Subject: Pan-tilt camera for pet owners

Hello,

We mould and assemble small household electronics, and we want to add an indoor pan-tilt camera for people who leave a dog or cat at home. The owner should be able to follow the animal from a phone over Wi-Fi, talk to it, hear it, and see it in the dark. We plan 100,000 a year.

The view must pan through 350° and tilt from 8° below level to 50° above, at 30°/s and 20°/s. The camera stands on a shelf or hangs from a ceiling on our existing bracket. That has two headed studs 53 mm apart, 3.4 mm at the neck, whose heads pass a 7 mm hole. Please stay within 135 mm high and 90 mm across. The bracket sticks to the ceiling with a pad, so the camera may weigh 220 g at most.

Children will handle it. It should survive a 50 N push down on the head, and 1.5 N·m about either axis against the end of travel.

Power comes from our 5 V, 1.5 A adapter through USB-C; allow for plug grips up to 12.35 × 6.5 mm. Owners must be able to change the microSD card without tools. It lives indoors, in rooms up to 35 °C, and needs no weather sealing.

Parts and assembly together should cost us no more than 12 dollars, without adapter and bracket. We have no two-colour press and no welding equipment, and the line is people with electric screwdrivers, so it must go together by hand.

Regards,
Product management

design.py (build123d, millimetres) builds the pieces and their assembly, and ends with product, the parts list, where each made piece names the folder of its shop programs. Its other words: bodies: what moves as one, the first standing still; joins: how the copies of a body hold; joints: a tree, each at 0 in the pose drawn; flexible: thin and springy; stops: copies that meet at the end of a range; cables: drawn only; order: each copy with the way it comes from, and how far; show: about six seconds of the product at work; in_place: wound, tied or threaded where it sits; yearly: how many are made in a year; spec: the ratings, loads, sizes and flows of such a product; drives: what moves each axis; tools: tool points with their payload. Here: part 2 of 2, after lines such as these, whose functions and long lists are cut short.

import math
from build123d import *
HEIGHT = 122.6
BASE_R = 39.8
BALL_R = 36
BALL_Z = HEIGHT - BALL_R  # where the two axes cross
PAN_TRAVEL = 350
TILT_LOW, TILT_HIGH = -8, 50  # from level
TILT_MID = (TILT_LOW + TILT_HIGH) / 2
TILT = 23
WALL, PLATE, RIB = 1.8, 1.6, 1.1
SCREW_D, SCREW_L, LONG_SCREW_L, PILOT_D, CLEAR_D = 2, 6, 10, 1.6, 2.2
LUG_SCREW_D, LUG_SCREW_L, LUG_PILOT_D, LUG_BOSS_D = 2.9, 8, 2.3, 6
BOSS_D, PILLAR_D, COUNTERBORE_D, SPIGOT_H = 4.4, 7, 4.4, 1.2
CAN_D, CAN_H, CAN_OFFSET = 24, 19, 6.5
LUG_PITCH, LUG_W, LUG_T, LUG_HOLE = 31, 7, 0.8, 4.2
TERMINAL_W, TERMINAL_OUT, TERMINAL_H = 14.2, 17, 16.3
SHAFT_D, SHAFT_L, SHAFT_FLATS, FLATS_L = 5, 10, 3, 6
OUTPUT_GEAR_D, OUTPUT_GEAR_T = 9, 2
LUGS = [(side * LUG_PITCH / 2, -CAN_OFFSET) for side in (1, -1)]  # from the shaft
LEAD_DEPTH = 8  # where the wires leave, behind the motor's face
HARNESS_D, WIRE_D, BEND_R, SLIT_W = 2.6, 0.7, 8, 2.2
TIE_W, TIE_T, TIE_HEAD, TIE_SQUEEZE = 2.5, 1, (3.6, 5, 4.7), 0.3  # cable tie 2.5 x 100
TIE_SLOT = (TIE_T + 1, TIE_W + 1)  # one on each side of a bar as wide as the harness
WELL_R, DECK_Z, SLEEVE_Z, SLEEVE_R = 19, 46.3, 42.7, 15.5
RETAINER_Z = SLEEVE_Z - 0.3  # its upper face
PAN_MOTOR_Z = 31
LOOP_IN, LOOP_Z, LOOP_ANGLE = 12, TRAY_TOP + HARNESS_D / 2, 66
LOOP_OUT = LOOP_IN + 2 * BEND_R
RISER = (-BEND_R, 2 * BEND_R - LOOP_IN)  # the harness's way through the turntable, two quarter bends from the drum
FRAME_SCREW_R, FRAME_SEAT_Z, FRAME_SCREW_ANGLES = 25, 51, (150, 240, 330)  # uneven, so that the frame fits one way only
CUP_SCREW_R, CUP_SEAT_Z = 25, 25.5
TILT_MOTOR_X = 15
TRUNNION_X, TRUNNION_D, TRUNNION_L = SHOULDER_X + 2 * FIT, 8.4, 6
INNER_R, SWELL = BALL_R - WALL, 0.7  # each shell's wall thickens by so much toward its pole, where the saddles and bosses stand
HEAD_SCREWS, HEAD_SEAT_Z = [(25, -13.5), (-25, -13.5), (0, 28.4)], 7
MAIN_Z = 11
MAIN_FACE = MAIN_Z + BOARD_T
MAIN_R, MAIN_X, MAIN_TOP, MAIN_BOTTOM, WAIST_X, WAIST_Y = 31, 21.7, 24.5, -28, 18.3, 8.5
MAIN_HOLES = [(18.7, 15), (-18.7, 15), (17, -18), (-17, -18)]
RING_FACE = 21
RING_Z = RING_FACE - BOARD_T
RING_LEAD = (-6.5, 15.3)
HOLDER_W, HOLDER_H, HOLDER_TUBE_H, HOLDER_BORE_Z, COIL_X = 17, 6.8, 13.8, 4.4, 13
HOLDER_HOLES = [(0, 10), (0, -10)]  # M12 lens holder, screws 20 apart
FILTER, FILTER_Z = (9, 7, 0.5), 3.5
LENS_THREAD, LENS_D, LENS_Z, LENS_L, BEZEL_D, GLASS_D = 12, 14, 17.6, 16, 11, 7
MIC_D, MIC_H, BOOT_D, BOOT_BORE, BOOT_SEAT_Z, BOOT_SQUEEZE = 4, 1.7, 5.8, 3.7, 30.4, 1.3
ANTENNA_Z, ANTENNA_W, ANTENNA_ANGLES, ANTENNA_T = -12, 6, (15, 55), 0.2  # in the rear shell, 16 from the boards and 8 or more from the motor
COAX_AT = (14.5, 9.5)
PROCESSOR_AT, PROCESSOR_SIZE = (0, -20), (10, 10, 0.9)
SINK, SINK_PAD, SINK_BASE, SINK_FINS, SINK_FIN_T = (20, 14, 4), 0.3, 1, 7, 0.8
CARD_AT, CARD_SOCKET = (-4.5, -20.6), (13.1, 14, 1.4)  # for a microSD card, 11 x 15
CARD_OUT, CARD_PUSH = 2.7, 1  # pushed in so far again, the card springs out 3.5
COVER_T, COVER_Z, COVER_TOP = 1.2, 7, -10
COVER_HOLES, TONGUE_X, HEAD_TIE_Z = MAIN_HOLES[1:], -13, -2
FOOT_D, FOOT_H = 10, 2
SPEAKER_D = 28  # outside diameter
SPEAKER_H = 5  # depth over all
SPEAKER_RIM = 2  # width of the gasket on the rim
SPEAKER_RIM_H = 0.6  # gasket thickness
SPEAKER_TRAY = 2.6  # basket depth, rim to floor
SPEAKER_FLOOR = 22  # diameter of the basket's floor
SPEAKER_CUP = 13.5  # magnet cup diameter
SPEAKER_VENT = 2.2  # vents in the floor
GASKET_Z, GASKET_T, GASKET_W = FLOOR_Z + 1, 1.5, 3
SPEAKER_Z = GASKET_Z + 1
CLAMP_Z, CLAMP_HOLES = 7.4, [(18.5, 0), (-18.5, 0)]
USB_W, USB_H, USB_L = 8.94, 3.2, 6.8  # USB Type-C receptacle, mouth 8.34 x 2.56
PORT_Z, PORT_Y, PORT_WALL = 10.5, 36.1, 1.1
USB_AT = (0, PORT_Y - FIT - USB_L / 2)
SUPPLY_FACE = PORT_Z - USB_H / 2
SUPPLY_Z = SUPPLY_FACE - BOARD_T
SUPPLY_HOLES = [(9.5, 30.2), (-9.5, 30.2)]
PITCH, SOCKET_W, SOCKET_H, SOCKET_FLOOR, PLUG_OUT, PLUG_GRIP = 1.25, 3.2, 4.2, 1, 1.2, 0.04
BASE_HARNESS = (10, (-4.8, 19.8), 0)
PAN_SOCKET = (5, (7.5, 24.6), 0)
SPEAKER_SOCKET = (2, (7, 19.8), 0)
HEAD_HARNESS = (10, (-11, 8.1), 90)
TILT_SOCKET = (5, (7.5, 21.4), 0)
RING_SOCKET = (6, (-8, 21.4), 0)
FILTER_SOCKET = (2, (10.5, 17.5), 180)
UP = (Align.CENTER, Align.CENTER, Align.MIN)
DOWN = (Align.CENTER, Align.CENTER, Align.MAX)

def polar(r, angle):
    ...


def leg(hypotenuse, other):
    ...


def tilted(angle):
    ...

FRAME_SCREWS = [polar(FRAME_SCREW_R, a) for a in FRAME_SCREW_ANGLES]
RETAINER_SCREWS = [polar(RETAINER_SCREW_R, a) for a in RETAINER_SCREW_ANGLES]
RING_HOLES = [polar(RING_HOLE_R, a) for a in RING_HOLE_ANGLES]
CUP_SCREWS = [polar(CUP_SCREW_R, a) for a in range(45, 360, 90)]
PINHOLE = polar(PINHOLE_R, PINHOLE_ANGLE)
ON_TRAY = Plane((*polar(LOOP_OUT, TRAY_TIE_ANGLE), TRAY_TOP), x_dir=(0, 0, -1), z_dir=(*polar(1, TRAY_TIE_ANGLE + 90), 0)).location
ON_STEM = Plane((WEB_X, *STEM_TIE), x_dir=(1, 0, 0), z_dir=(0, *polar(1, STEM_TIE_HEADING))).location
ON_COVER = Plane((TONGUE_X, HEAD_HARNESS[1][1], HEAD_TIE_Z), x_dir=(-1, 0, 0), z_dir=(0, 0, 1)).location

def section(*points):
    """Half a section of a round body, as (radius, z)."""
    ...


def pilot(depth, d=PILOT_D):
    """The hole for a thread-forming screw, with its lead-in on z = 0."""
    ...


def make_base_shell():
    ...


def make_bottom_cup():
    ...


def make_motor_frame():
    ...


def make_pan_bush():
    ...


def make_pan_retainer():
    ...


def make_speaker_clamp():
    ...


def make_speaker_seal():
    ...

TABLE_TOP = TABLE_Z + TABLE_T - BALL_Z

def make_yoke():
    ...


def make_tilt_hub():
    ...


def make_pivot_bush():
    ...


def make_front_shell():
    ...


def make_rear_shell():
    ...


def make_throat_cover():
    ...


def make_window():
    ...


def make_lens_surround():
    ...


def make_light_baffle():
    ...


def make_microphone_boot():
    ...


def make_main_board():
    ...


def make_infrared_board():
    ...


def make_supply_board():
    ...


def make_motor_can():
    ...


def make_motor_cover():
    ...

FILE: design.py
def make_motor_shaft():
    with BuildPart() as shaft:
        Cylinder(SHAFT_D / 2, 2 * (SHAFT_L - FLATS_L))
        with Locations((0, 0, -OUTPUT_GEAR_T)):
            Cylinder(OUTPUT_GEAR_D / 2, OUTPUT_GEAR_T)
        with BuildSketch():
            Circle(SHAFT_D / 2)
            Rectangle(2 * SHAFT_D, SHAFT_FLATS, mode=Mode.INTERSECT)
        extrude(amount=SHAFT_L)
    return shaft.part


def make_lens_holder():
    with BuildPart() as holder:
        with BuildSketch():
            RectangleRounded(HOLDER_W, HOLDER_W, 1.5)
            SlotCenterToCenter(2 * HOLDER_HOLES[0][1], BOSS_D, rotation=90)
            RectangleRounded(COIL_X, 11, 1, align=(Align.MIN, Align.CENTER))  # the filter's solenoid
        extrude(amount=HOLDER_H)
        Cylinder(LENS_D / 2, HOLDER_TUBE_H, align=UP)
        Box(HOLDER_W - 3, HOLDER_W - 3, 2.5, align=UP, mode=Mode.SUBTRACT)  # room for the sensor
        Box(FILTER[0] - 1, FILTER[1] - 1, HOLDER_H, align=UP, mode=Mode.SUBTRACT)
        with Locations((0, 0, FILTER_Z)):
            Box(*FILTER, align=UP, mode=Mode.SUBTRACT)
        with Locations((0, 0, HOLDER_BORE_Z)):
            Cylinder(LENS_THREAD / 2, HOLDER_TUBE_H, align=UP, mode=Mode.SUBTRACT)
        with Locations(*HOLDER_HOLES):
            add(pilot(SCREW_L - 0.4), mode=Mode.SUBTRACT)
    return holder.part


def make_filter_glass():
    with BuildPart() as glass:
        with Locations((0, 0, FILTER_Z)):
            Box(*FILTER, align=UP)
    return glass.part


def make_lens_barrel():
    with BuildPart() as barrel:  # M12 x 0.5
        revolve(section((GLASS_D / 2 - 0.5, 0.5), (GLASS_D / 2 - 0.5, 0), (LENS_THREAD / 2, 0), (LENS_THREAD / 2, LENS_L - 6), (LENS_D / 2, LENS_L - 6), (LENS_D / 2, LENS_L - 2), (BEZEL_D / 2, LENS_L - 2), (BEZEL_D / 2, LENS_L),
                        (BEZEL_D / 2 - 0.7, LENS_L), (GLASS_D / 2, LENS_L - 1), (GLASS_D / 2, LENS_L - 1.5), (GLASS_D / 2 + 1, LENS_L - 1.5), (GLASS_D / 2 + 1, LENS_L - 4),
                        (GLASS_D / 2, LENS_L - 4), (GLASS_D / 2, 0.5)), Axis.Z)
    return barrel.part


def make_lens_glass():
    with BuildPart() as glass:
        with BuildSketch(Plane.XZ):
            with BuildLine():
                Polyline((0, LENS_L - 0.2), (0, 0.5), (GLASS_D / 2, 0.5), (GLASS_D / 2, LENS_L - 4), (GLASS_D / 2 + 1, LENS_L - 4), (GLASS_D / 2 + 1, LENS_L - 1.5),
                         (GLASS_D / 2, LENS_L - 1.5), (GLASS_D / 2, LENS_L - 1))
                TangentArc((0, LENS_L - 0.2), (GLASS_D / 2, LENS_L - 1), tangent=(1, 0))
            make_face()
        revolve(axis=Axis.Z)
    return glass.part


def make_microphone():
    with BuildPart() as capsule:
        Cylinder(MIC_D / 2, MIC_H, align=UP)
        fillet(capsule.edges().group_by(Axis.Z)[-1], 0.25)
    return capsule.part


def make_antenna():
    with BuildPart() as foil:
        with BuildSketch(Plane.XZ):
            Circle(INNER_R)
            Circle(INNER_R - ANTENNA_T, mode=Mode.SUBTRACT)
            with Locations((0, ANTENNA_Z)):
                Rectangle(BALL_R, ANTENNA_W, align=Align.MIN, mode=Mode.INTERSECT)
        revolve(axis=Axis.Z, revolution_arc=ANTENNA_ANGLES[1] - ANTENNA_ANGLES[0])
    return foil.part


def make_coax_connector():
    with BuildPart() as connector:
        Box(2.6, 2.6, 0.4, align=UP)
        Cylinder(1.2, 2.4, align=UP)
        with Locations((1.7, 0, 1.8)):
            Box(2.6, 1.4, 1.2)
    return connector.part


def make_speaker_basket():
    a, b, g = SPEAKER_D / 2 - SPEAKER_RIM - 0.8, SPEAKER_FLOOR / 2, -SPEAKER_RIM_H
    with BuildPart() as basket:
        with BuildSketch(Plane.XZ):  # 0.5 mm sheet, pressed to a tray with a flat rim
            with BuildLine():
                Polyline((0, -SPEAKER_TRAY), (b, -SPEAKER_TRAY), (a, g), (SPEAKER_D / 2, g), (SPEAKER_D / 2, g - 0.5), (a + 0.5, g - 0.5), (b + 0.4, -SPEAKER_TRAY - 0.5), (0, -SPEAKER_TRAY - 0.5), close=True)
            make_face()
        revolve(axis=Axis.Z)
        with PolarLocations((SPEAKER_CUP + SPEAKER_FLOOR) / 4, 6):
            Cylinder(SPEAKER_VENT / 2, 100, mode=Mode.SUBTRACT)
        with Locations((0, 0, -SPEAKER_H)):
            Cylinder(SPEAKER_CUP / 2, SPEAKER_H - SPEAKER_TRAY, align=(Align.CENTER, Align.CENTER, Align.MIN))  # the magnet in its cup
        fillet(basket.edges().group_by(Axis.Z)[0], 0.5)
    return basket.part


def make_speaker_cone():
    a, g, c = SPEAKER_D / 2 - SPEAKER_RIM, -SPEAKER_RIM_H, SPEAKER_CUP * 0.36
    roll, low = 0.07 * SPEAKER_D, -SPEAKER_TRAY + 0.6
    with BuildPart() as cone:
        with BuildSketch(Plane.XZ):  # rim, roll, cone and dome: one curve drawn twice, 0.25 mm apart
            with BuildLine():
                for up in (0, 0.25):
                    Line((a - 0.02, g + up), (a - 0.8, g + up))
                    ThreePointArc((a - 0.8, g + up), (a - 0.8 - roll / 2, g + up + 0.1 * roll), (a - 0.8 - roll, g + up))
                    Line((a - 0.8 - roll, g + up), (c, low + up))
                    ThreePointArc((c, low + up), (c / 2, low + up + 0.19 * c), (0, low + up + 0.25 * c))
                Line((a - 0.02, g), (a - 0.02, g + 0.25))
                Line((0, low + 0.25 * c), (0, low + 0.25 * c + 0.25))
            make_face()
        revolve(axis=Axis.Z)
    return cone.part


def make_speaker_gasket():
    with BuildPart() as gasket:
        Cylinder(SPEAKER_D / 2, SPEAKER_RIM_H, align=(Align.CENTER, Align.CENTER, Align.MAX))
        Cylinder(SPEAKER_D / 2 - SPEAKER_RIM, SPEAKER_RIM_H, align=(Align.CENTER, Align.CENTER, Align.MAX), mode=Mode.SUBTRACT)
    return gasket.part


def make_speaker_terminals():
    wide = (SPEAKER_FLOOR - SPEAKER_CUP) / 2 - 0.6
    with BuildPart() as terminals:
        with Locations((0, -(SPEAKER_FLOOR + SPEAKER_CUP) / 4, -SPEAKER_TRAY - 0.5)):
            Box(SPEAKER_CUP * 0.38, wide, 0.6, align=(Align.CENTER, Align.CENTER, Align.MAX))
        with Locations((-SPEAKER_CUP * 0.1, -(SPEAKER_FLOOR + SPEAKER_CUP) / 4, -SPEAKER_TRAY - 1.1), (SPEAKER_CUP * 0.1, -(SPEAKER_FLOOR + SPEAKER_CUP) / 4, -SPEAKER_TRAY - 1.1)):
            Cylinder(min(wide, SPEAKER_CUP * 0.2) * 0.4, 0.2, align=(Align.CENTER, Align.CENTER, Align.MAX))  # solder
    return terminals.part


def make_socket(ways):
    length = (ways - 1) * PITCH + 3
    with BuildPart() as socket:
        Box(length, SOCKET_W, SOCKET_H, align=UP)
        with Locations((0, 0, SOCKET_FLOOR)):
            Box(length - 1.2, SOCKET_W - 1, SOCKET_H, align=UP, mode=Mode.SUBTRACT)
            Box(1, SOCKET_W, SOCKET_H, align=(Align.CENTER, Align.MIN, Align.MIN), mode=Mode.SUBTRACT)  # keyway
    return socket.part


def make_plug(ways):
    length = (ways - 1) * PITCH + 3
    with BuildPart() as plug:
        with Locations((0, 0, SOCKET_FLOOR)):
            Box(length - 1.2, SOCKET_W - 1 + PLUG_GRIP, SOCKET_H - SOCKET_FLOOR, align=UP)
            Box(0.9, SOCKET_W / 2, SOCKET_H - SOCKET_FLOOR, align=(Align.CENTER, Align.MIN, Align.MIN))  # key
        with Locations((0, 0, SOCKET_H)):
            Box(length, SOCKET_W - 0.2, PLUG_OUT, align=UP)
    return plug.part


def make_usb_receptacle():
    with BuildPart() as receptacle:  # USB Type-C, mouth toward +y
        with BuildSketch(Plane.XZ):
            SlotOverall(USB_W, USB_H)
        extrude(amount=USB_L / 2, both=True)
        with BuildSketch(Plane.XZ.offset(-USB_L / 2)):
            SlotOverall(8.34, 2.56)
        extrude(amount=6.2, mode=Mode.SUBTRACT)
        with Locations((0, -0.6, 0)):
            Box(6.69, 5, 0.7)  # tongue
        with Locations((0, -0.6, -USB_H / 2)):
            Box(USB_W - 1, 5, 0.3, align=UP)  # stand-off
    return receptacle.part


def make_card_socket():
    with BuildPart() as socket:
        Box(*CARD_SOCKET, align=UP)
        with Locations((0, 15 + CARD_PUSH - CARD_OUT - CARD_SOCKET[1] / 2, 0.4)):
            Box(11 - PLUG_GRIP, 15, 0.8, align=(Align.CENTER, Align.MAX, Align.MIN), mode=Mode.SUBTRACT)
    return socket.part


def make_card():
    with BuildPart() as card:  # microSD, 11 x 15 x 1 at its grip
        with Locations((0, -CARD_OUT - CARD_SOCKET[1] / 2, 0.4)):
            Box(11, 15, 0.8, align=(Align.CENTER, Align.MIN, Align.MIN))
            Box(11, 2, 1, align=(Align.CENTER, Align.MIN, Align.MIN))
    return card.part


def make_processor():
    with BuildPart() as chip:
        Box(*PROCESSOR_SIZE, align=UP)
    return chip.part


def make_heat_sink():
    with BuildPart() as sink:
        Box(*PROCESSOR_SIZE[:2], SINK_PAD, align=UP)  # its adhesive pad
        with Locations((0, 0, SINK_PAD)):
            Box(*SINK[:2], SINK_BASE, align=UP)
            with GridLocations((SINK[0] - SINK_FIN_T) / (SINK_FINS - 1), 0, SINK_FINS, 1):
                Box(SINK_FIN_T, SINK[1], SINK[2] - SINK_PAD, align=UP)
    return sink.part


def make_cable_tie():
    with BuildPart() as tie:  # drawn tight round harness and bar, its tail cut off
        with BuildSketch():
            with Locations((PLATE + TIE_T, 0)):
                RectangleRounded(PLATE + HARNESS_D - TIE_SQUEEZE + 2 * TIE_T, HARNESS_D + 2 * TIE_T, 1.5 * TIE_T, align=(Align.MAX, Align.CENTER))
        extrude(amount=TIE_W / 2, both=True)
        with Locations((PLATE, 0, 0)):
            Box(*TIE_HEAD, align=(Align.MIN, Align.CENTER, Align.CENTER))
        with BuildSketch() as inside:
            with Locations((PLATE, 0)):
                Rectangle(PLATE + HARNESS_D - TIE_SQUEEZE, HARNESS_D, align=(Align.MAX, Align.CENTER))
            fillet(inside.vertices().group_by(Axis.X)[0], TIE_T)
        extrude(amount=TIE_W, both=True, mode=Mode.SUBTRACT)
    return tie.part


def make_foot():
    with BuildPart() as foot:
        Cone(FOOT_D / 2 - 0.8, FOOT_D / 2, FOOT_H, align=DOWN)
    return foot.part


def make_screw(d, length):
    with BuildPart() as screw:
        revolve(section((0, -length), (0.1 * d, -length), (d / 2, 0.8 * d - length), (d / 2, 0), (0.95 * d, 0), (0.95 * d, 0.48 * d), (0.63 * d, 0.83 * d), (0, 0.83 * d)), Axis.Z)
        with Locations((0, 0, 0.83 * d)):
            for turn in (0, 90):
                Box(d, 0.25 * d, 0.5 * d, rotation=(0, 0, turn), align=DOWN, mode=Mode.SUBTRACT)
    return screw.part


# ---- Places ----
CENTRE = Pos(0, 0, BALL_Z)
HEAD = CENTRE * tilted(TILT)
FLIP = Rot(0, 180, 0)
PAN_MOTOR = Pos(0, 0, PAN_MOTOR_Z)
TILT_MOTOR = CENTRE * tilted(TILT_MID) * Pos(TILT_MOTOR_X, 0, 0) * Rot(90, 90, 0)
TILT_AXIS = HEAD * Rot(90, 90, 0)
SUPPLY_TOP = Pos(0, 0, SUPPLY_FACE)
SPEAKER = Pos(0, 0, SPEAKER_Z) * Rot(180, 0, 0)
TIES = [ON_TRAY, CENTRE * ON_STEM, HEAD * ON_COVER]


def upright(board, socket, over=Location()):
    return board * Pos(*socket[1]) * Rot(0, 0, socket[2]) * over


def lying(z, socket):
    """A right-angle socket on the main board, its middle at z, its mouth toward +y before it is turned."""
    return HEAD * Pos(*socket[1], z) * Rot(0, 0, socket[2]) * Pos(0, -SOCKET_H / 2, 0) * Rot(-90, 0, 0)


AT_BASE_HARNESS, AT_PAN, AT_SPEAKER = (upright(SUPPLY_TOP, socket) for socket in (BASE_HARNESS, PAN_SOCKET, SPEAKER_SOCKET))
AT_HEAD_HARNESS, AT_TILT, AT_RING = (upright(HEAD * Pos(0, 0, MAIN_Z), socket, FLIP) for socket in (HEAD_HARNESS, TILT_SOCKET, RING_SOCKET))
AT_FILTER = lying(MAIN_FACE + SOCKET_W / 2, FILTER_SOCKET)

if __name__ == "__main__":
    screw, long_screw, lug_screw = make_screw(SCREW_D, SCREW_L), make_screw(SCREW_D, LONG_SCREW_L), make_screw(LUG_SCREW_D, LUG_SCREW_L)
    foot, tie = make_foot(), make_cable_tie()
    can, cover, shaft = make_motor_can(), make_motor_cover(), make_motor_shaft()
    socket, plug = ({ways: make(ways) for ways in (2, 5, 6, 10)} for make in (make_socket, make_plug))
    assembly = Compound(children=[
        make_base_shell(),  # Base shell-1
        make_bottom_cup(),  # Bottom cup-1
        make_motor_frame(),  # Motor frame-1
        make_pan_bush(),  # Pan bush-1
        Pos(0, 0, RETAINER_Z) * make_pan_retainer(),  # Pan retainer-1
        Pos(0, 0, GASKET_Z) * make_speaker_seal(),  # Speaker seal-1
        SPEAKER * make_speaker_basket(),  # Speaker basket-1
        SPEAKER * make_speaker_cone(),  # Speaker cone-1
        SPEAKER * make_speaker_gasket(),  # Speaker gasket-1
        SPEAKER * make_speaker_terminals(),  # Speaker terminals-1
        Pos(0, 0, CLAMP_Z) * make_speaker_clamp(),  # Speaker clamp-1
        Pos(0, 0, SUPPLY_Z) * make_supply_board(),  # Supply board-1
        Pos(*USB_AT, PORT_Z) * make_usb_receptacle(),  # USB receptacle-1
        *[Pos(x, y, FOOT_H) * foot for x, y in CUP_SCREWS],  # Foot
        *[place * can for place in (PAN_MOTOR, TILT_MOTOR)],  # Stepper motor
        *[place * cover for place in (PAN_MOTOR, TILT_MOTOR)],  # Stepper terminal cover
        *[place * shaft for place in (PAN_MOTOR, TILT_AXIS * Pos(0, 0, TILT_MOTOR_X))],  # Stepper shaft
        CENTRE * make_yoke(),  # Yoke-1
        TILT_AXIS * Pos(0, 0, TRUNNION_X) * make_tilt_hub(),  # Tilt hub-1
        TILT_AXIS * FLIP * Pos(0, 0, TRUNNION_X) * make_pivot_bush(),  # Pivot bush-1
        HEAD * make_front_shell(),  # Front shell-1
        HEAD * make_rear_shell(),  # Rear shell-1
        HEAD * make_throat_cover(),  # Throat cover-1
        HEAD * make_window(),  # Window-1
        HEAD * make_lens_surround(),  # Lens surround-1
        HEAD * Pos(0, 0, RING_FACE) * make_light_baffle(),  # Light baffle-1
        HEAD * Pos(0, 0, RING_Z) * make_infrared_board(),  # Infrared board-1
        HEAD * Pos(*PINHOLE, RING_FACE) * make_microphone(),  # Microphone-1
        HEAD * Pos(*PINHOLE, RING_FACE) * make_microphone_boot(),  # Microphone boot-1
        HEAD * Pos(0, 0, MAIN_Z) * make_main_board(),  # Main board-1
        HEAD * Pos(*PROCESSOR_AT, MAIN_FACE) * make_processor(),  # Processor-1
        HEAD * Pos(*PROCESSOR_AT, MAIN_FACE + PROCESSOR_SIZE[2]) * make_heat_sink(),  # Heat sink-1
        HEAD * Pos(0, 0, MAIN_FACE) * make_lens_holder(),  # Lens holder-1
        HEAD * Pos(0, 0, MAIN_FACE) * make_filter_glass(),  # Filter glass-1
        HEAD * Pos(0, 0, LENS_Z) * make_lens_barrel(),  # Lens barrel-1
        HEAD * Pos(0, 0, LENS_Z) * make_lens_glass(),  # Lens glass-1
        HEAD * Pos(0, 0, SWELL) * Rot(0, 0, ANTENNA_ANGLES[0]) * make_antenna(),  # Antenna-1
        HEAD * Pos(*COAX_AT, MAIN_Z) * Rot(180, 0, 0) * make_coax_connector(),  # Coax connector-1
        HEAD * Pos(*CARD_AT, MAIN_Z) * FLIP * make_card_socket(),  # Card socket-1
        HEAD * Pos(*CARD_AT, MAIN_Z) * FLIP * make_card(),  # Memory card-1
        *[place * socket[10] for place in (AT_BASE_HARNESS, AT_HEAD_HARNESS)],  # Harness socket
        AT_PAN * socket[5],  # Pan socket-1
        AT_SPEAKER * socket[2],  # Speaker socket-1
        AT_TILT * socket[5],  # Tilt socket-1
        AT_RING * socket[6],  # Infrared socket-1
        AT_FILTER * socket[2],  # Filter socket-1
        *[place * plug[10] for place in (AT_BASE_HARNESS, AT_HEAD_HARNESS)],  # Harness plug
        *[place * plug[5] for place in (AT_PAN, AT_TILT)],  # Motor plug
        *[place * plug[2] for place in (AT_SPEAKER, AT_FILTER)],  # Two-way plug
        AT_RING * plug[6],  # Infrared plug-1
        *[place * tie for place in TIES],  # Cable tie
        *[place * Pos(x, y) * lug_screw for place in (PAN_MOTOR * Pos(0, 0, -LUG_T) * FLIP, TILT_MOTOR) for x, y in LUGS],  # Motor screw
        *[Pos(x, y, CUP_SEAT_Z - PLATE) * FLIP * screw for x, y in CUP_SCREWS],  # Cup screw
        *[Pos(x, y, FRAME_SEAT_Z - PLATE) * FLIP * screw for x, y in FRAME_SCREWS],  # Frame screw
        *[Pos(x, y, RETAINER_Z - PLATE) * FLIP * screw for x, y in RETAINER_SCREWS],  # Retainer screw
        *[Pos(x, y, CLAMP_Z + PLATE) * screw for x, y in CLAMP_HOLES],  # Clamp screw
        *[Pos(x, y, SUPPLY_FACE) * screw for x, y in SUPPLY_HOLES],  # Supply board screw
        *[HEAD * Pos(x, y, HEAD_SEAT_Z - PLATE) * FLIP * screw for x, y in HEAD_SCREWS],  # Head screw
        HEAD * Pos(*MAIN_HOLES[0], MAIN_Z) * FLIP * screw,  # Main board screw-1
        *[HEAD * Pos(x, y, COVER_Z) * FLIP * long_screw for x, y in COVER_HOLES],  # Cover screw
        *[HEAD * Pos(x, y, MAIN_Z) * FLIP * screw for x, y in HOLDER_HOLES],  # Holder screw
        *[HEAD * Pos(x, y, RING_Z) * FLIP * screw for x, y in RING_HOLES],  # Infrared board screw
    ])


def way(body, place, point, heading):
    """A point of a cable and its direction there, given in a place's own axes."""
    at = (place * Pos(*point)).position
    return [body, list(at), list(((place * Pos(*point) * Pos(*heading)).position - at).normalized())]


def at_plug(body, place, sense=-1):
    return way(body, place, (0, 0, SOCKET_H + PLUG_OUT), (0, 0, sense))


def at_motor(body, place):
    return way(body, place, (0, -CAN_OFFSET - TERMINAL_OUT, -LEAD_DEPTH), (0, -1, 0))


def round_base(r, angle, z, sense):
    return way("base", Rot(0, 0, angle), (r, 0, z), (0, sense, 0))


def in_yoke(x, y, z, heading):
    return way("yoke", CENTRE, (x, y, z), (0, *polar(1, heading)))


def at_tie(body, place, along, sense):
    return way(body, place, (-HARNESS_D / 2, 0, along), (0, 0, sense))


def wires(colours, *points):
    """Wires side by side; with each point of their middle line, the step from one wire to the next."""
    return [{"d": WIRE_D, "finish": f"{colour} plastic", "through": [[body, list(Vector(at) + step * (k - (len(colours) - 1) / 2)), heading] for (body, at, heading), step in points]}
            for k, colour in enumerate(colours)]


def copies(piece, count):
    return [f"{piece}-{k + 1}" for k in range(count)]


def put(names, start, travel):
    return {"put": names, "from": list(start), "travel": travel}


def made(folder, material, finish):
    return {"folder": folder, "material": material, "finish": finish}


def bought(name, material, finish, grams):
    return {"bought": name, "material": material, "finish": finish, "grams": grams}


def lens_thread(male, start, end):
    return {"threads": [{"male": male, "d": LENS_THREAD, "pitch": 0.5, "from": [0, 0, start], "to": [0, 0, end]}]}


WORLD = Location()
ABOVE, BELOW, ACROSS = Vector(0, 0, 1), Vector(0, 0, -1), Vector(1, 0, 0)
AHEAD, HEAD_UP = Plane(HEAD).z_dir, Plane(HEAD).y_dir
SLACK_Z = SUPPLY_FACE + SOCKET_H + PLUG_OUT + BEND_R  # the level of the harness's loose turn in the base
WHITE, BLACK, IVORY = "#f4f5f7 plastic", "#0c0c0e plastic", "#e8e2cf plastic"
STEPPER = "24BYJ48 geared stepper motor 5 V, 70 ohm, 1:64, can 24 mm, with slip clutch"
STEPPER_WIRES = ["red", "orange", "yellow", "#e87ea6", "blue"]
SCREW = {"bought": f"TAPPING {SCREW_D}x{SCREW_L}"}
LOUDSPEAKER = "small loudspeaker 28 x 5, 8 ohm, 2 W"
LENS = "M12 board lens 4 mm F2.0"
HOLDER = "M12 lens holder with infrared-cut filter solenoid 5 V, 65 ohm"

product = {
    "name": "AI pan-tilt pet camera",
    "yearly": 100000,
    "pieces": {
        "Base shell": made("base_shell", "ABS", WHITE),
        "Bottom cup": made("bottom_cup", "ABS", WHITE),
        "Motor frame": made("motor_frame", "ABS", "dark grey plastic"),
        "Pan bush": made("pan_bush", "acetal (POM)", IVORY),
        "Pan retainer": made("pan_retainer", "acetal (POM)", IVORY),
        "Speaker seal": made("speaker_seal", "foam", "black foam"),
        "Speaker clamp": made("speaker_clamp", "ABS", "dark grey plastic"),
        "Supply board": made("supply_board", "FR4", "green"),
        "Yoke": made("yoke", "PC-ABS", BLACK),
        "Tilt hub": made("tilt_hub", "acetal (POM)", IVORY),
        "Pivot bush": made("pivot_bush", "acetal (POM)", IVORY),
        "Front shell": made("front_shell", "ABS", WHITE),
        "Rear shell": made("rear_shell", "ABS", WHITE),
        "Throat cover": made("throat_cover", "ABS", BLACK),
        "Window": made("window", "PC", "#050507 plastic"),  # deep smoke tint: it passes 850 nm, and a glow of the status light
        "Lens surround": made("lens_surround", "ABS", "#202024 plastic"),
        "Light baffle": made("light_baffle", "foam", "black foam"),
        "Microphone boot": made("microphone_boot", "silicone", "black rubber"),
        "Infrared board": made("infrared_board", "FR4", "black"),
        "Main board": made("main_board", "FR4", "green"),
        "Stepper motor": bought(STEPPER, "zinc steel", "zinc steel", 23),
        "Stepper terminal cover": bought(STEPPER, "PA6", "blue plastic", 1),
        "Stepper shaft": bought(STEPPER, "brass", "brass", 2),
        "Lens holder": bought(HOLDER, "PC", BLACK, 3) | lens_thread(False, HOLDER_BORE_Z, HOLDER_TUBE_H),
        "Filter glass": bought(HOLDER, "glass", "clear", 0.1),
        "Lens barrel": bought(LENS, "PC", BLACK, 2) | lens_thread(True, 0, LENS_L - 6),
        "Lens glass": bought(LENS, "glass", "#0d1a2b plastic", 1.5),
        "Processor": bought("IP camera processor with 64 MB, QFN-80, 0.6 W", "epoxy", BLACK, 0.2),
        "Heat sink": bought("heat sink 20 x 14 x 4 with adhesive thermal pad", "aluminium", "black anodised aluminium", 1.4),
        "Cable tie": bought("miniature nylon cable tie, 100 long and 2.5 wide", "PA6", "white plastic", 0.3),
        "Microphone": bought("reflow electret microphone 4 x 1.7, -38 dB", "aluminium", "aluminium", 0.05),
        "Speaker basket": bought(LOUDSPEAKER, "zinc steel", "zinc steel", 5.2),
        "Speaker cone": bought(LOUDSPEAKER, "paper or polyester film", "black", 0.16) | {"flexible": True},
        "Speaker gasket": bought(LOUDSPEAKER, "grey board", "grey", 0.08),
        "Speaker terminals": bought(LOUDSPEAKER, "epoxy board with solder pads", "green", 0.03),
        "Antenna": bought("self-adhesive flexible antenna 2.4 and 5 GHz", "polyimide", BLACK, 0.1) | {"flexible": True},
        "Coax connector": bought("U.FL coaxial connector, mated", "brass", "gold", 0.1),
        "USB receptacle": bought("USB-C receptacle, 6 pins, 5 V 3 A", "stainless steel", "stainless steel", 0.7),
        "Card socket": bought("microSD push-push socket", "stainless steel", "stainless steel", 0.5),
        "Memory card": bought("microSD card 32 GB", "epoxy", BLACK, 0.3),
        "Harness socket": bought("upright board socket 1.25 mm, 10 ways, 1 A", "PA6", IVORY, 0.3),
        "Pan socket": bought("upright board socket 1.25 mm, 5 ways, 1 A", "PA6", IVORY, 0.2),
        "Speaker socket": bought("upright board socket 1.25 mm, 2 ways, 1 A", "PA6", IVORY, 0.1),
        "Tilt socket": bought("upright surface-mount socket 1.25 mm, 5 ways, 1 A", "PA6", IVORY, 0.2),
        "Infrared socket": bought("upright surface-mount socket 1.25 mm, 6 ways, 1 A", "PA6", IVORY, 0.2),
        "Filter socket": bought("right-angle board socket 1.25 mm, 2 ways, 1 A", "PA6", IVORY, 0.1),
        "Harness plug": bought("keyed crimp plug 1.25 mm, 10 ways, 1 A", "PA6", "white plastic", 0.2),
        "Motor plug": bought("keyed crimp plug 1.25 mm, 5 ways, 1 A", "PA6", "white plastic", 0.1),
        "Two-way plug": bought("keyed crimp plug 1.25 mm, 2 ways, 1 A", "PA6", "white plastic", 0.05),
        "Infrared plug": bought("keyed crimp plug 1.25 mm, 6 ways, 1 A", "PA6", "white plastic", 0.1),
        "Foot": {"bought": f"FOOT {FOOT_D}x{FOOT_H}", "finish": "light grey rubber"},
        "Motor screw": {"bought": f"TAPPING {LUG_SCREW_D}x{LUG_SCREW_L}"},
        "Cover screw": {"bought": f"TAPPING {SCREW_D}x{LONG_SCREW_L}"},
        **{f"{job} screw": SCREW for job in ("Cup", "Frame", "Retainer", "Clamp", "Supply board", "Head", "Main board", "Holder", "Infrared board")},
    },
    "bodies": {
        "base": ["Base shell-1"],
        "yoke": ["Yoke-1", "Pan retainer-1", *copies("Retainer screw", 3), "Stepper shaft-1", "Stepper motor-2", "Stepper terminal cover-2", "Motor screw-3", "Motor screw-4", "Cable tie-2"],
        "head": ["Front shell-1", "Rear shell-1", "Window-1", "Lens surround-1", "Light baffle-1", "Infrared board-1", "Microphone-1", "Microphone boot-1", "Main board-1", "Lens holder-1",
                 "Filter glass-1", "Lens barrel-1", "Lens glass-1", "Antenna-1", "Coax connector-1", "Card socket-1", "Memory card-1", "Tilt hub-1", "Pivot bush-1", "Stepper shaft-2",
                 "Harness socket-2", "Tilt socket-1", "Infrared socket-1", "Filter socket-1", "Harness plug-2", "Motor plug-2", "Two-way plug-2", "Infrared plug-1",
                 "Throat cover-1", "Processor-1", "Heat sink-1", "Cable tie-3", "Main board screw-1", *copies("Cover screw", 3),
                 *copies("Head screw", 3), *copies("Holder screw", 2), *copies("Infrared board screw", 2)],
    },
    "joins": [
        ["Window-1", "Front shell-1", "snap"],
        ["Lens barrel-1", "Lens holder-1", "glue"],  # a drop on the thread, after focusing
        ["Antenna-1", "Rear shell-1", "glue"],
        ["Heat sink-1", "Processor-1", "glue"],
        *[["Tilt hub-1", mate, "press"] for mate in ("Stepper shaft-2", "Front shell-1", "Rear shell-1")],  # on its crush ribs
        *[[tie, host, "tie"] for tie, host in zip(copies("Cable tie", 3), ("Motor frame-1", "Yoke-1", "Throat cover-1"))],
        ["Microphone-1", "Infrared board-1", "solder"],
        *[[foot, "Bottom cup-1", "glue"] for foot in copies("Foot", 4)],
        *[[part, "Supply board-1", "solder"] for part in ("USB receptacle-1", "Harness socket-1", "Pan socket-1", "Speaker socket-1")],
        *[[part, "Main board-1", "solder"] for part in ("Harness socket-2", "Tilt socket-1", "Infrared socket-1", "Filter socket-1", "Card socket-1", "Coax connector-1", "Processor-1")],
        *[[*pair, "press"] for pair in (("Harness plug-1", "Harness socket-1"), ("Harness plug-2", "Harness socket-2"), ("Motor plug-1", "Pan socket-1"), ("Motor plug-2", "Tilt socket-1"),
                                        ("Two-way plug-1", "Speaker socket-1"), ("Two-way plug-2", "Filter socket-1"), ("Infrared plug-1", "Infrared socket-1"), ("Memory card-1", "Card socket-1"))],
    ],
    "joints": [
        {"name": "pan", "type": "hinge", "on": "base", "moves": "yoke", "at": [0, 0, DECK_Z], "axis": [0, 0, 1], "range": [-PAN_TRAVEL / 2, PAN_TRAVEL / 2]},
        {"name": "tilt", "type": "hinge", "on": "yoke", "moves": "head", "at": [0, 0, BALL_Z], "axis": [-1, 0, 0], "range": [TILT_LOW - TILT, TILT_HIGH - TILT]},
    ],
    "stops": [
        *[{"joint": "pan", "at": end, "between": ["Pan retainer-1", "Base shell-1"]} for end in (-PAN_TRAVEL / 2, PAN_TRAVEL / 2)],
        *[{"joint": "tilt", "at": end - TILT, "between": [shell, "Yoke-1"]} for end, shell in ((TILT_LOW, "Front shell-1"), (TILT_HIGH, "Rear shell-1"))],
    ],
    "drives": [  # pull-in and pull-out torque of the stepper, which turns each axis directly
        {"joint": "pan", "by": ["Stepper motor-1", "Stepper shaft-1"], "rated": 0.0245, "peak": 0.049, "speed": 30, "brake": False},
        {"joint": "tilt", "by": ["Stepper motor-2", "Stepper shaft-2"], "rated": 0.0245, "peak": 0.049, "speed": 20, "brake": False},
    ],
    "tools": [{"on": "Lens barrel-1", "at": list((HEAD * Pos(0, 0, LENS_Z + LENS_L)).position), "payload_kg": 0}],

    # Rails: 5 V from a 1.5 A USB-C adapter, through the supply board's resettable fuse, which holds 1.1 A and trips under 2 A.
    #   With all at work 0.9 A, and 1.3 A for milliseconds: logic 0.33 (0.5 as the radio sends), motors 0.28, infrared 0.13, speech 0.15 (0.3), filter (0.08).
    #   The harness carries the head's 1.15 A peak up on two 1 A contacts and cores, and down on two.
    #   On the main board, converters make 3.3 V (0.5 A at the peak), 1.8 V (0.1 A) and 0.9 V (0.45 A), and a regulator 2.8 V (0.03 A).
    # Heat: the head gives off 1.3 W by day and 1.8 W at night, by the processor's sink, the shells, and air from the throat to the rear vents.
    #   At night the main board is about 38 K above the room. The coils are off at rest.
    # Pan stepper, 2 x 70 mA: 5 V from the supply board, its own lead, harness, four BC817 switches with clamp diodes.
    # Tilt stepper, 2 x 70 mA: four more, its own lead.
    # Speaker, 0.7 W at most: PAM8302A at 10 dB, harness, supply board, its own lead.  Filter solenoid: DRV8837, its own lead.
    # Infrared and status LEDs, microphone: processor pins, the infrared board's lead.  Antenna: Wi-Fi module, coaxial lead.
    # Image sensor, card and reset button lie on the main board. There is no brake, encoder or stop button:
    #   each axis finds its zero at a stop, and its gearing holds it with the coils off.
    "cables": [
        {"d": HARNESS_D, "finish": "black rubber", "through": [  # ten wires of 30 AWG, tied on frame, yoke and head
            at_plug("base", AT_BASE_HARNESS, 1),  # 150 mm lie loose in the base, so that the cup is plugged in and taken off lying beside it
            way("base", Pos(*BASE_HARNESS[1], SLACK_Z) * Rot(0, 0, 235), (BEND_R, 0, 0), (1, 0, 0)),
            *[way("base", Pos(*CUP_SCREWS[1], SLACK_Z) * Rot(0, 0, angle), (BEND_R + 0.5, 0, 0), (0, -1, 0)) for angle in (270, 200, 135)],
            *[round_base(CUP_SCREW_R + BEND_R + 0.5, angle, SLACK_Z, -1) for angle in (90, 45)],
            way("base", ON_TRAY, (2 * BEND_R - HARNESS_D / 2, -2, -TIE_SLOT[1]), (0, 0.25, -1)),
            way("base", ON_TRAY, (BEND_R - HARNESS_D / 2, -0.5, -TIE_SLOT[1] - BEND_R), (-1, 0.1, 0)),
            at_tie("base", TIES[0], -TIE_SLOT[1], 1),
            at_tie("base", TIES[0], TIE_W / 2, 1),
            *[round_base(LOOP_OUT, angle, LOOP_Z, 1) for angle in (LOOP_ANGLE / 3, LOOP_ANGLE)],  # the pan loop
            way("base", Rot(0, 0, LOOP_ANGLE), (LOOP_IN + BEND_R, BEND_R, LOOP_Z), (-1, 0, 0)),
            *[round_base(LOOP_IN, LOOP_ANGLE - wrap, LOOP_Z, -1) for wrap in (0, 50, 100)],
            way("yoke", WORLD, (0, -LOOP_IN, LOOP_Z), (-1, 0, 0)),
            way("yoke", WORLD, (RISER[0], RISER[1] - BEND_R, LOOP_Z), (0, 1, 0)),
            way("yoke", WORLD, (*RISER, LOOP_Z + BEND_R), (0, 0, 1)),
            in_yoke(*RISER, TABLE_TOP, 90),
            in_yoke(RISER[0] + 0.3, 3.2, -29, 90),
            at_tie("yoke", TIES[1], -3 * TIE_W / 2, 1),
            at_tie("yoke", TIES[1], TIE_W / 2, 1),
            in_yoke(-8.8, 21.3, -11, 70),  # the tilt loop
            in_yoke(-10.8, 17.8, 0.8, 140),
            at_tie("head", TIES[2], -TIE_SLOT[1] / 2, 1),
            at_plug("head", AT_HEAD_HARNESS)]},
        *wires(STEPPER_WIRES,  # pan stepper; it passes under the harness
               (at_motor("base", PAN_MOTOR), ABOVE),
               *[(round_base(r, angle, z, 1), ABOVE) for r, angle, z in ((30, -76, 21), (32, -45, 16), (28, 0, 15))],
               (way("base", WORLD, (10, 14, 19), (-1, 1.5, 0)), ABOVE),
               (at_plug("base", AT_PAN), ACROSS * PITCH)),
        *wires(STEPPER_WIRES,  # tilt stepper; the bow to the left pays out as the head looks down
               (at_motor("yoke", TILT_MOTOR), ACROSS),
               (in_yoke(TILT_MOTOR_X - LEAD_DEPTH, *polar(26.5, 8 - TILT_MID), 98 - TILT_MID), ACROSS * PITCH),
               (in_yoke(-7, *polar(23.5, 25), 120), ACROSS * PITCH),
               (way("head", HEAD, (TILT_SOCKET[1][0], TILT_SOCKET[1][1] + 0.5, 1), (0, 0, 1)), ACROSS * PITCH),
               (at_plug("head", AT_TILT), ACROSS * PITCH)),
        *wires(["red", "black"],  # speaker
               (way("base", SPEAKER, (0, -(SPEAKER_FLOOR + SPEAKER_CUP) / 4, -SPEAKER_TRAY - 1.2), (0, 0, -1)), ACROSS * SPEAKER_CUP * 0.2),
               (way("base", WORLD, (3, 14, SUPPLY_FACE + 10), (0.6, 1, 0)), ACROSS * PITCH),
               (at_plug("base", AT_SPEAKER), ACROSS * PITCH)),
        *wires(["white", "black", "red", "black", "yellow", "blue"], *[(point, ACROSS * PITCH) for point in (  # infrared board
            way("head", HEAD, (*RING_LEAD, RING_Z), (0, 0, -1)),
            way("head", HEAD, (RING_LEAD[0], RING_LEAD[1] + 4, RING_Z - 4), (0, 1, 0)),
            way("head", HEAD, (RING_SOCKET[1][0], MAIN_TOP - 0.5, RING_Z - 4), (0, 1, 0)),
            *[way("head", HEAD, (RING_SOCKET[1][0], MAIN_TOP + 2.9, z), (0, 0, -1)) for z in (MAIN_FACE, 4)],
            way("head", HEAD, (RING_SOCKET[1][0], MAIN_TOP, 1), (0, -1, 0)),
            at_plug("head", AT_RING))]),
        *wires(["red", "black"],  # filter solenoid
               (way("head", HEAD, (FILTER_SOCKET[1][0], 5.5, MAIN_FACE + 3), (0, 1, 0)), ACROSS * PITCH),
               (at_plug("head", AT_FILTER), ACROSS * PITCH)),
        {"d": 0.8, "finish": "grey plastic", "through": [  # antenna; long enough to plug in with the rear shell held beside
            way("head", HEAD, (COAX_AT[0] + 3, COAX_AT[1], MAIN_Z - 1.8), (1, 0, 0)),
            way("head", HEAD, (28, 11, 3), (0, 0.5, -1)),
            way("head", HEAD, (23, 20, 3), (-1, 0.7, 0.3)),
            way("head", HEAD, (15, 26, 0), (0, 0, -1)),
            way("head", HEAD, (22, 20, -4), (1, -1, -0.2)),
            way("head", HEAD * Rot(0, 0, sum(ANTENNA_ANGLES) / 2), (leg(INNER_R - ANTENNA_T - 0.4, ANTENNA_Z + 2), 0, ANTENNA_Z + 2 + SWELL), (0, 0, -1))]},
    ],
    # The harness is plugged and tied in the head first. Its free end goes through bush and shell, is pressed sideways into turntable and retainer,
    #   is wound on the drum with the yoke at its clockwise stop, and is laid into the frame's notch and tied at its mark. It is plugged into the cup last.
    # For service, the front shell lifts off with both boards at full tilt, after three screws; the cup comes off after four
    "order": [
        {"group": "camera board", "steps": [
            {"put": ["Main board-1"]},
            put(["Harness socket-2", "Tilt socket-1", "Infrared socket-1", "Card socket-1", "Coax connector-1"], -AHEAD, 10),
            put(["Filter socket-1", "Processor-1"], AHEAD, 10),
            put(["Heat sink-1"], AHEAD, 10),
            put(["Lens holder-1", "Filter glass-1"], AHEAD, 15),
            put(copies("Holder screw", 2), -AHEAD, 12),
            {"put": ["Two-way plug-2"], "path": [list(HEAD_UP * -3.5), list(AHEAD * 10)]},
            put(["Lens barrel-1", "Lens glass-1"], AHEAD, 15)]},
        {"group": "infrared ring", "steps": [
            {"put": ["Infrared board-1"]},
            put(["Microphone-1"], AHEAD, 5)]},
        {"group": "tilt drive", "steps": [
            {"put": ["Yoke-1"]},
            put(["Stepper motor-2", "Stepper terminal cover-2", "Stepper shaft-2"], (1, 0, 0), 25),
            put(["Motor screw-3", "Motor screw-4"], (1, 0, 0), 12),
            put(["Tilt hub-1"], (1, 0, 0), 10),
            put(["Pivot bush-1"], (-1, 0, 0), 10)]},
        {"group": "back", "steps": [
            {"put": ["Rear shell-1"]},
            put(["Antenna-1"], AHEAD, 20)]},
        {"group": "head", "steps": [
            {"put": ["Front shell-1"]},
            put(["@infrared ring"], -AHEAD, 40),
            put(copies("Infrared board screw", 2), -AHEAD, 40),
            put(["@camera board"], -AHEAD, 45),
            put(["Main board screw-1"], -AHEAD, 25),
            put(["Infrared plug-1", "Harness plug-2"], -AHEAD, 20),
            put(["Throat cover-1"], -AHEAD, 25),
            put(copies("Cover screw", 3), -AHEAD, 25),
            {"put": ["Cable tie-3"], "in_place": "tied"},
            put(["@tilt drive"], -AHEAD, 45),
            {"put": ["Cable tie-2"], "in_place": "tied"},
            put(["Motor plug-2"], -AHEAD, 45),
            put(["@back"], -AHEAD, 70),
            put(copies("Head screw", 3), -AHEAD, 45),
            put(["Light baffle-1"], AHEAD, 20),
            put(["Microphone boot-1"], AHEAD, 20),
            put(["Lens surround-1"], AHEAD, 20),
            put(["Window-1"], AHEAD, 20),
            put(["Memory card-1"], -HEAD_UP, 15)]},
        {"put": ["Base shell-1"]},
        put(["Pan bush-1"], ABOVE, 25),
        put(["@head"], ABOVE, 35),
        put(["Pan retainer-1"], BELOW, 35),
        put(copies("Retainer screw", 3), BELOW, 35),
        put(["Motor frame-1"], BELOW, 40),
        put(copies("Frame screw", 3), BELOW, 40),
        {"put": ["Cable tie-1"], "in_place": "tied"},
        put(["Stepper motor-1", "Stepper terminal cover-1", "Stepper shaft-1"], BELOW, 30),
        put(["Motor screw-1", "Motor screw-2"], BELOW, 30),
        {"group": "supply", "steps": [
            {"put": ["Supply board-1"]},
            put(["USB receptacle-1", "Harness socket-1", "Pan socket-1", "Speaker socket-1"], ABOVE, 10)]},
        {"group": "cup", "steps": [
            {"put": ["Bottom cup-1"]},
            put(["Speaker seal-1"], ABOVE, 25),
            put(["Speaker basket-1", "Speaker cone-1", "Speaker gasket-1", "Speaker terminals-1"], ABOVE, 25),
            put(["Speaker clamp-1"], ABOVE, 25),
            put(copies("Clamp screw", 2), ABOVE, 25),
            {"put": ["@supply"], "path": [[0, -PORT_WALL - 0.2, 0], [0, 0, 25]]},
            put(copies("Supply board screw", 2), ABOVE, 25),
            put(["Two-way plug-1"], ABOVE, 15),
            put(["Harness plug-1", "Motor plug-1"], ABOVE, 15)]},  # on the leads that hang from the base, beside which the cup lies
        put(["@cup"], BELOW, 25),
        put(copies("Cup screw", 4), BELOW, 35),
        put(copies("Foot", 4), BELOW, 5),
    ],
    "show": [
        {"move": {"pan": -50, "tilt": TILT_LOW - TILT + 2}, "seconds": 1.7, "steady": True},
        {"move": {"pan": 50, "tilt": TILT_HIGH - TILT - 2}, "seconds": 3.4, "steady": True},
        {"move": {"pan": 0, "tilt": 0}, "seconds": 1.7, "steady": True},
    ],
    "spec": {"size": [2 * BASE_R, 2 * BASE_R, HEIGHT], "grams": 175, "volts": 5, "watts": 5,
             "loads": [{"joint": "pan", "newton_metres": 1.5}, {"joint": "tilt", "newton_metres": 1.5}, {"on": "Front shell-1", "newtons": 50, "way": [0, 0, -1]}]},  # a hand on the ball
}
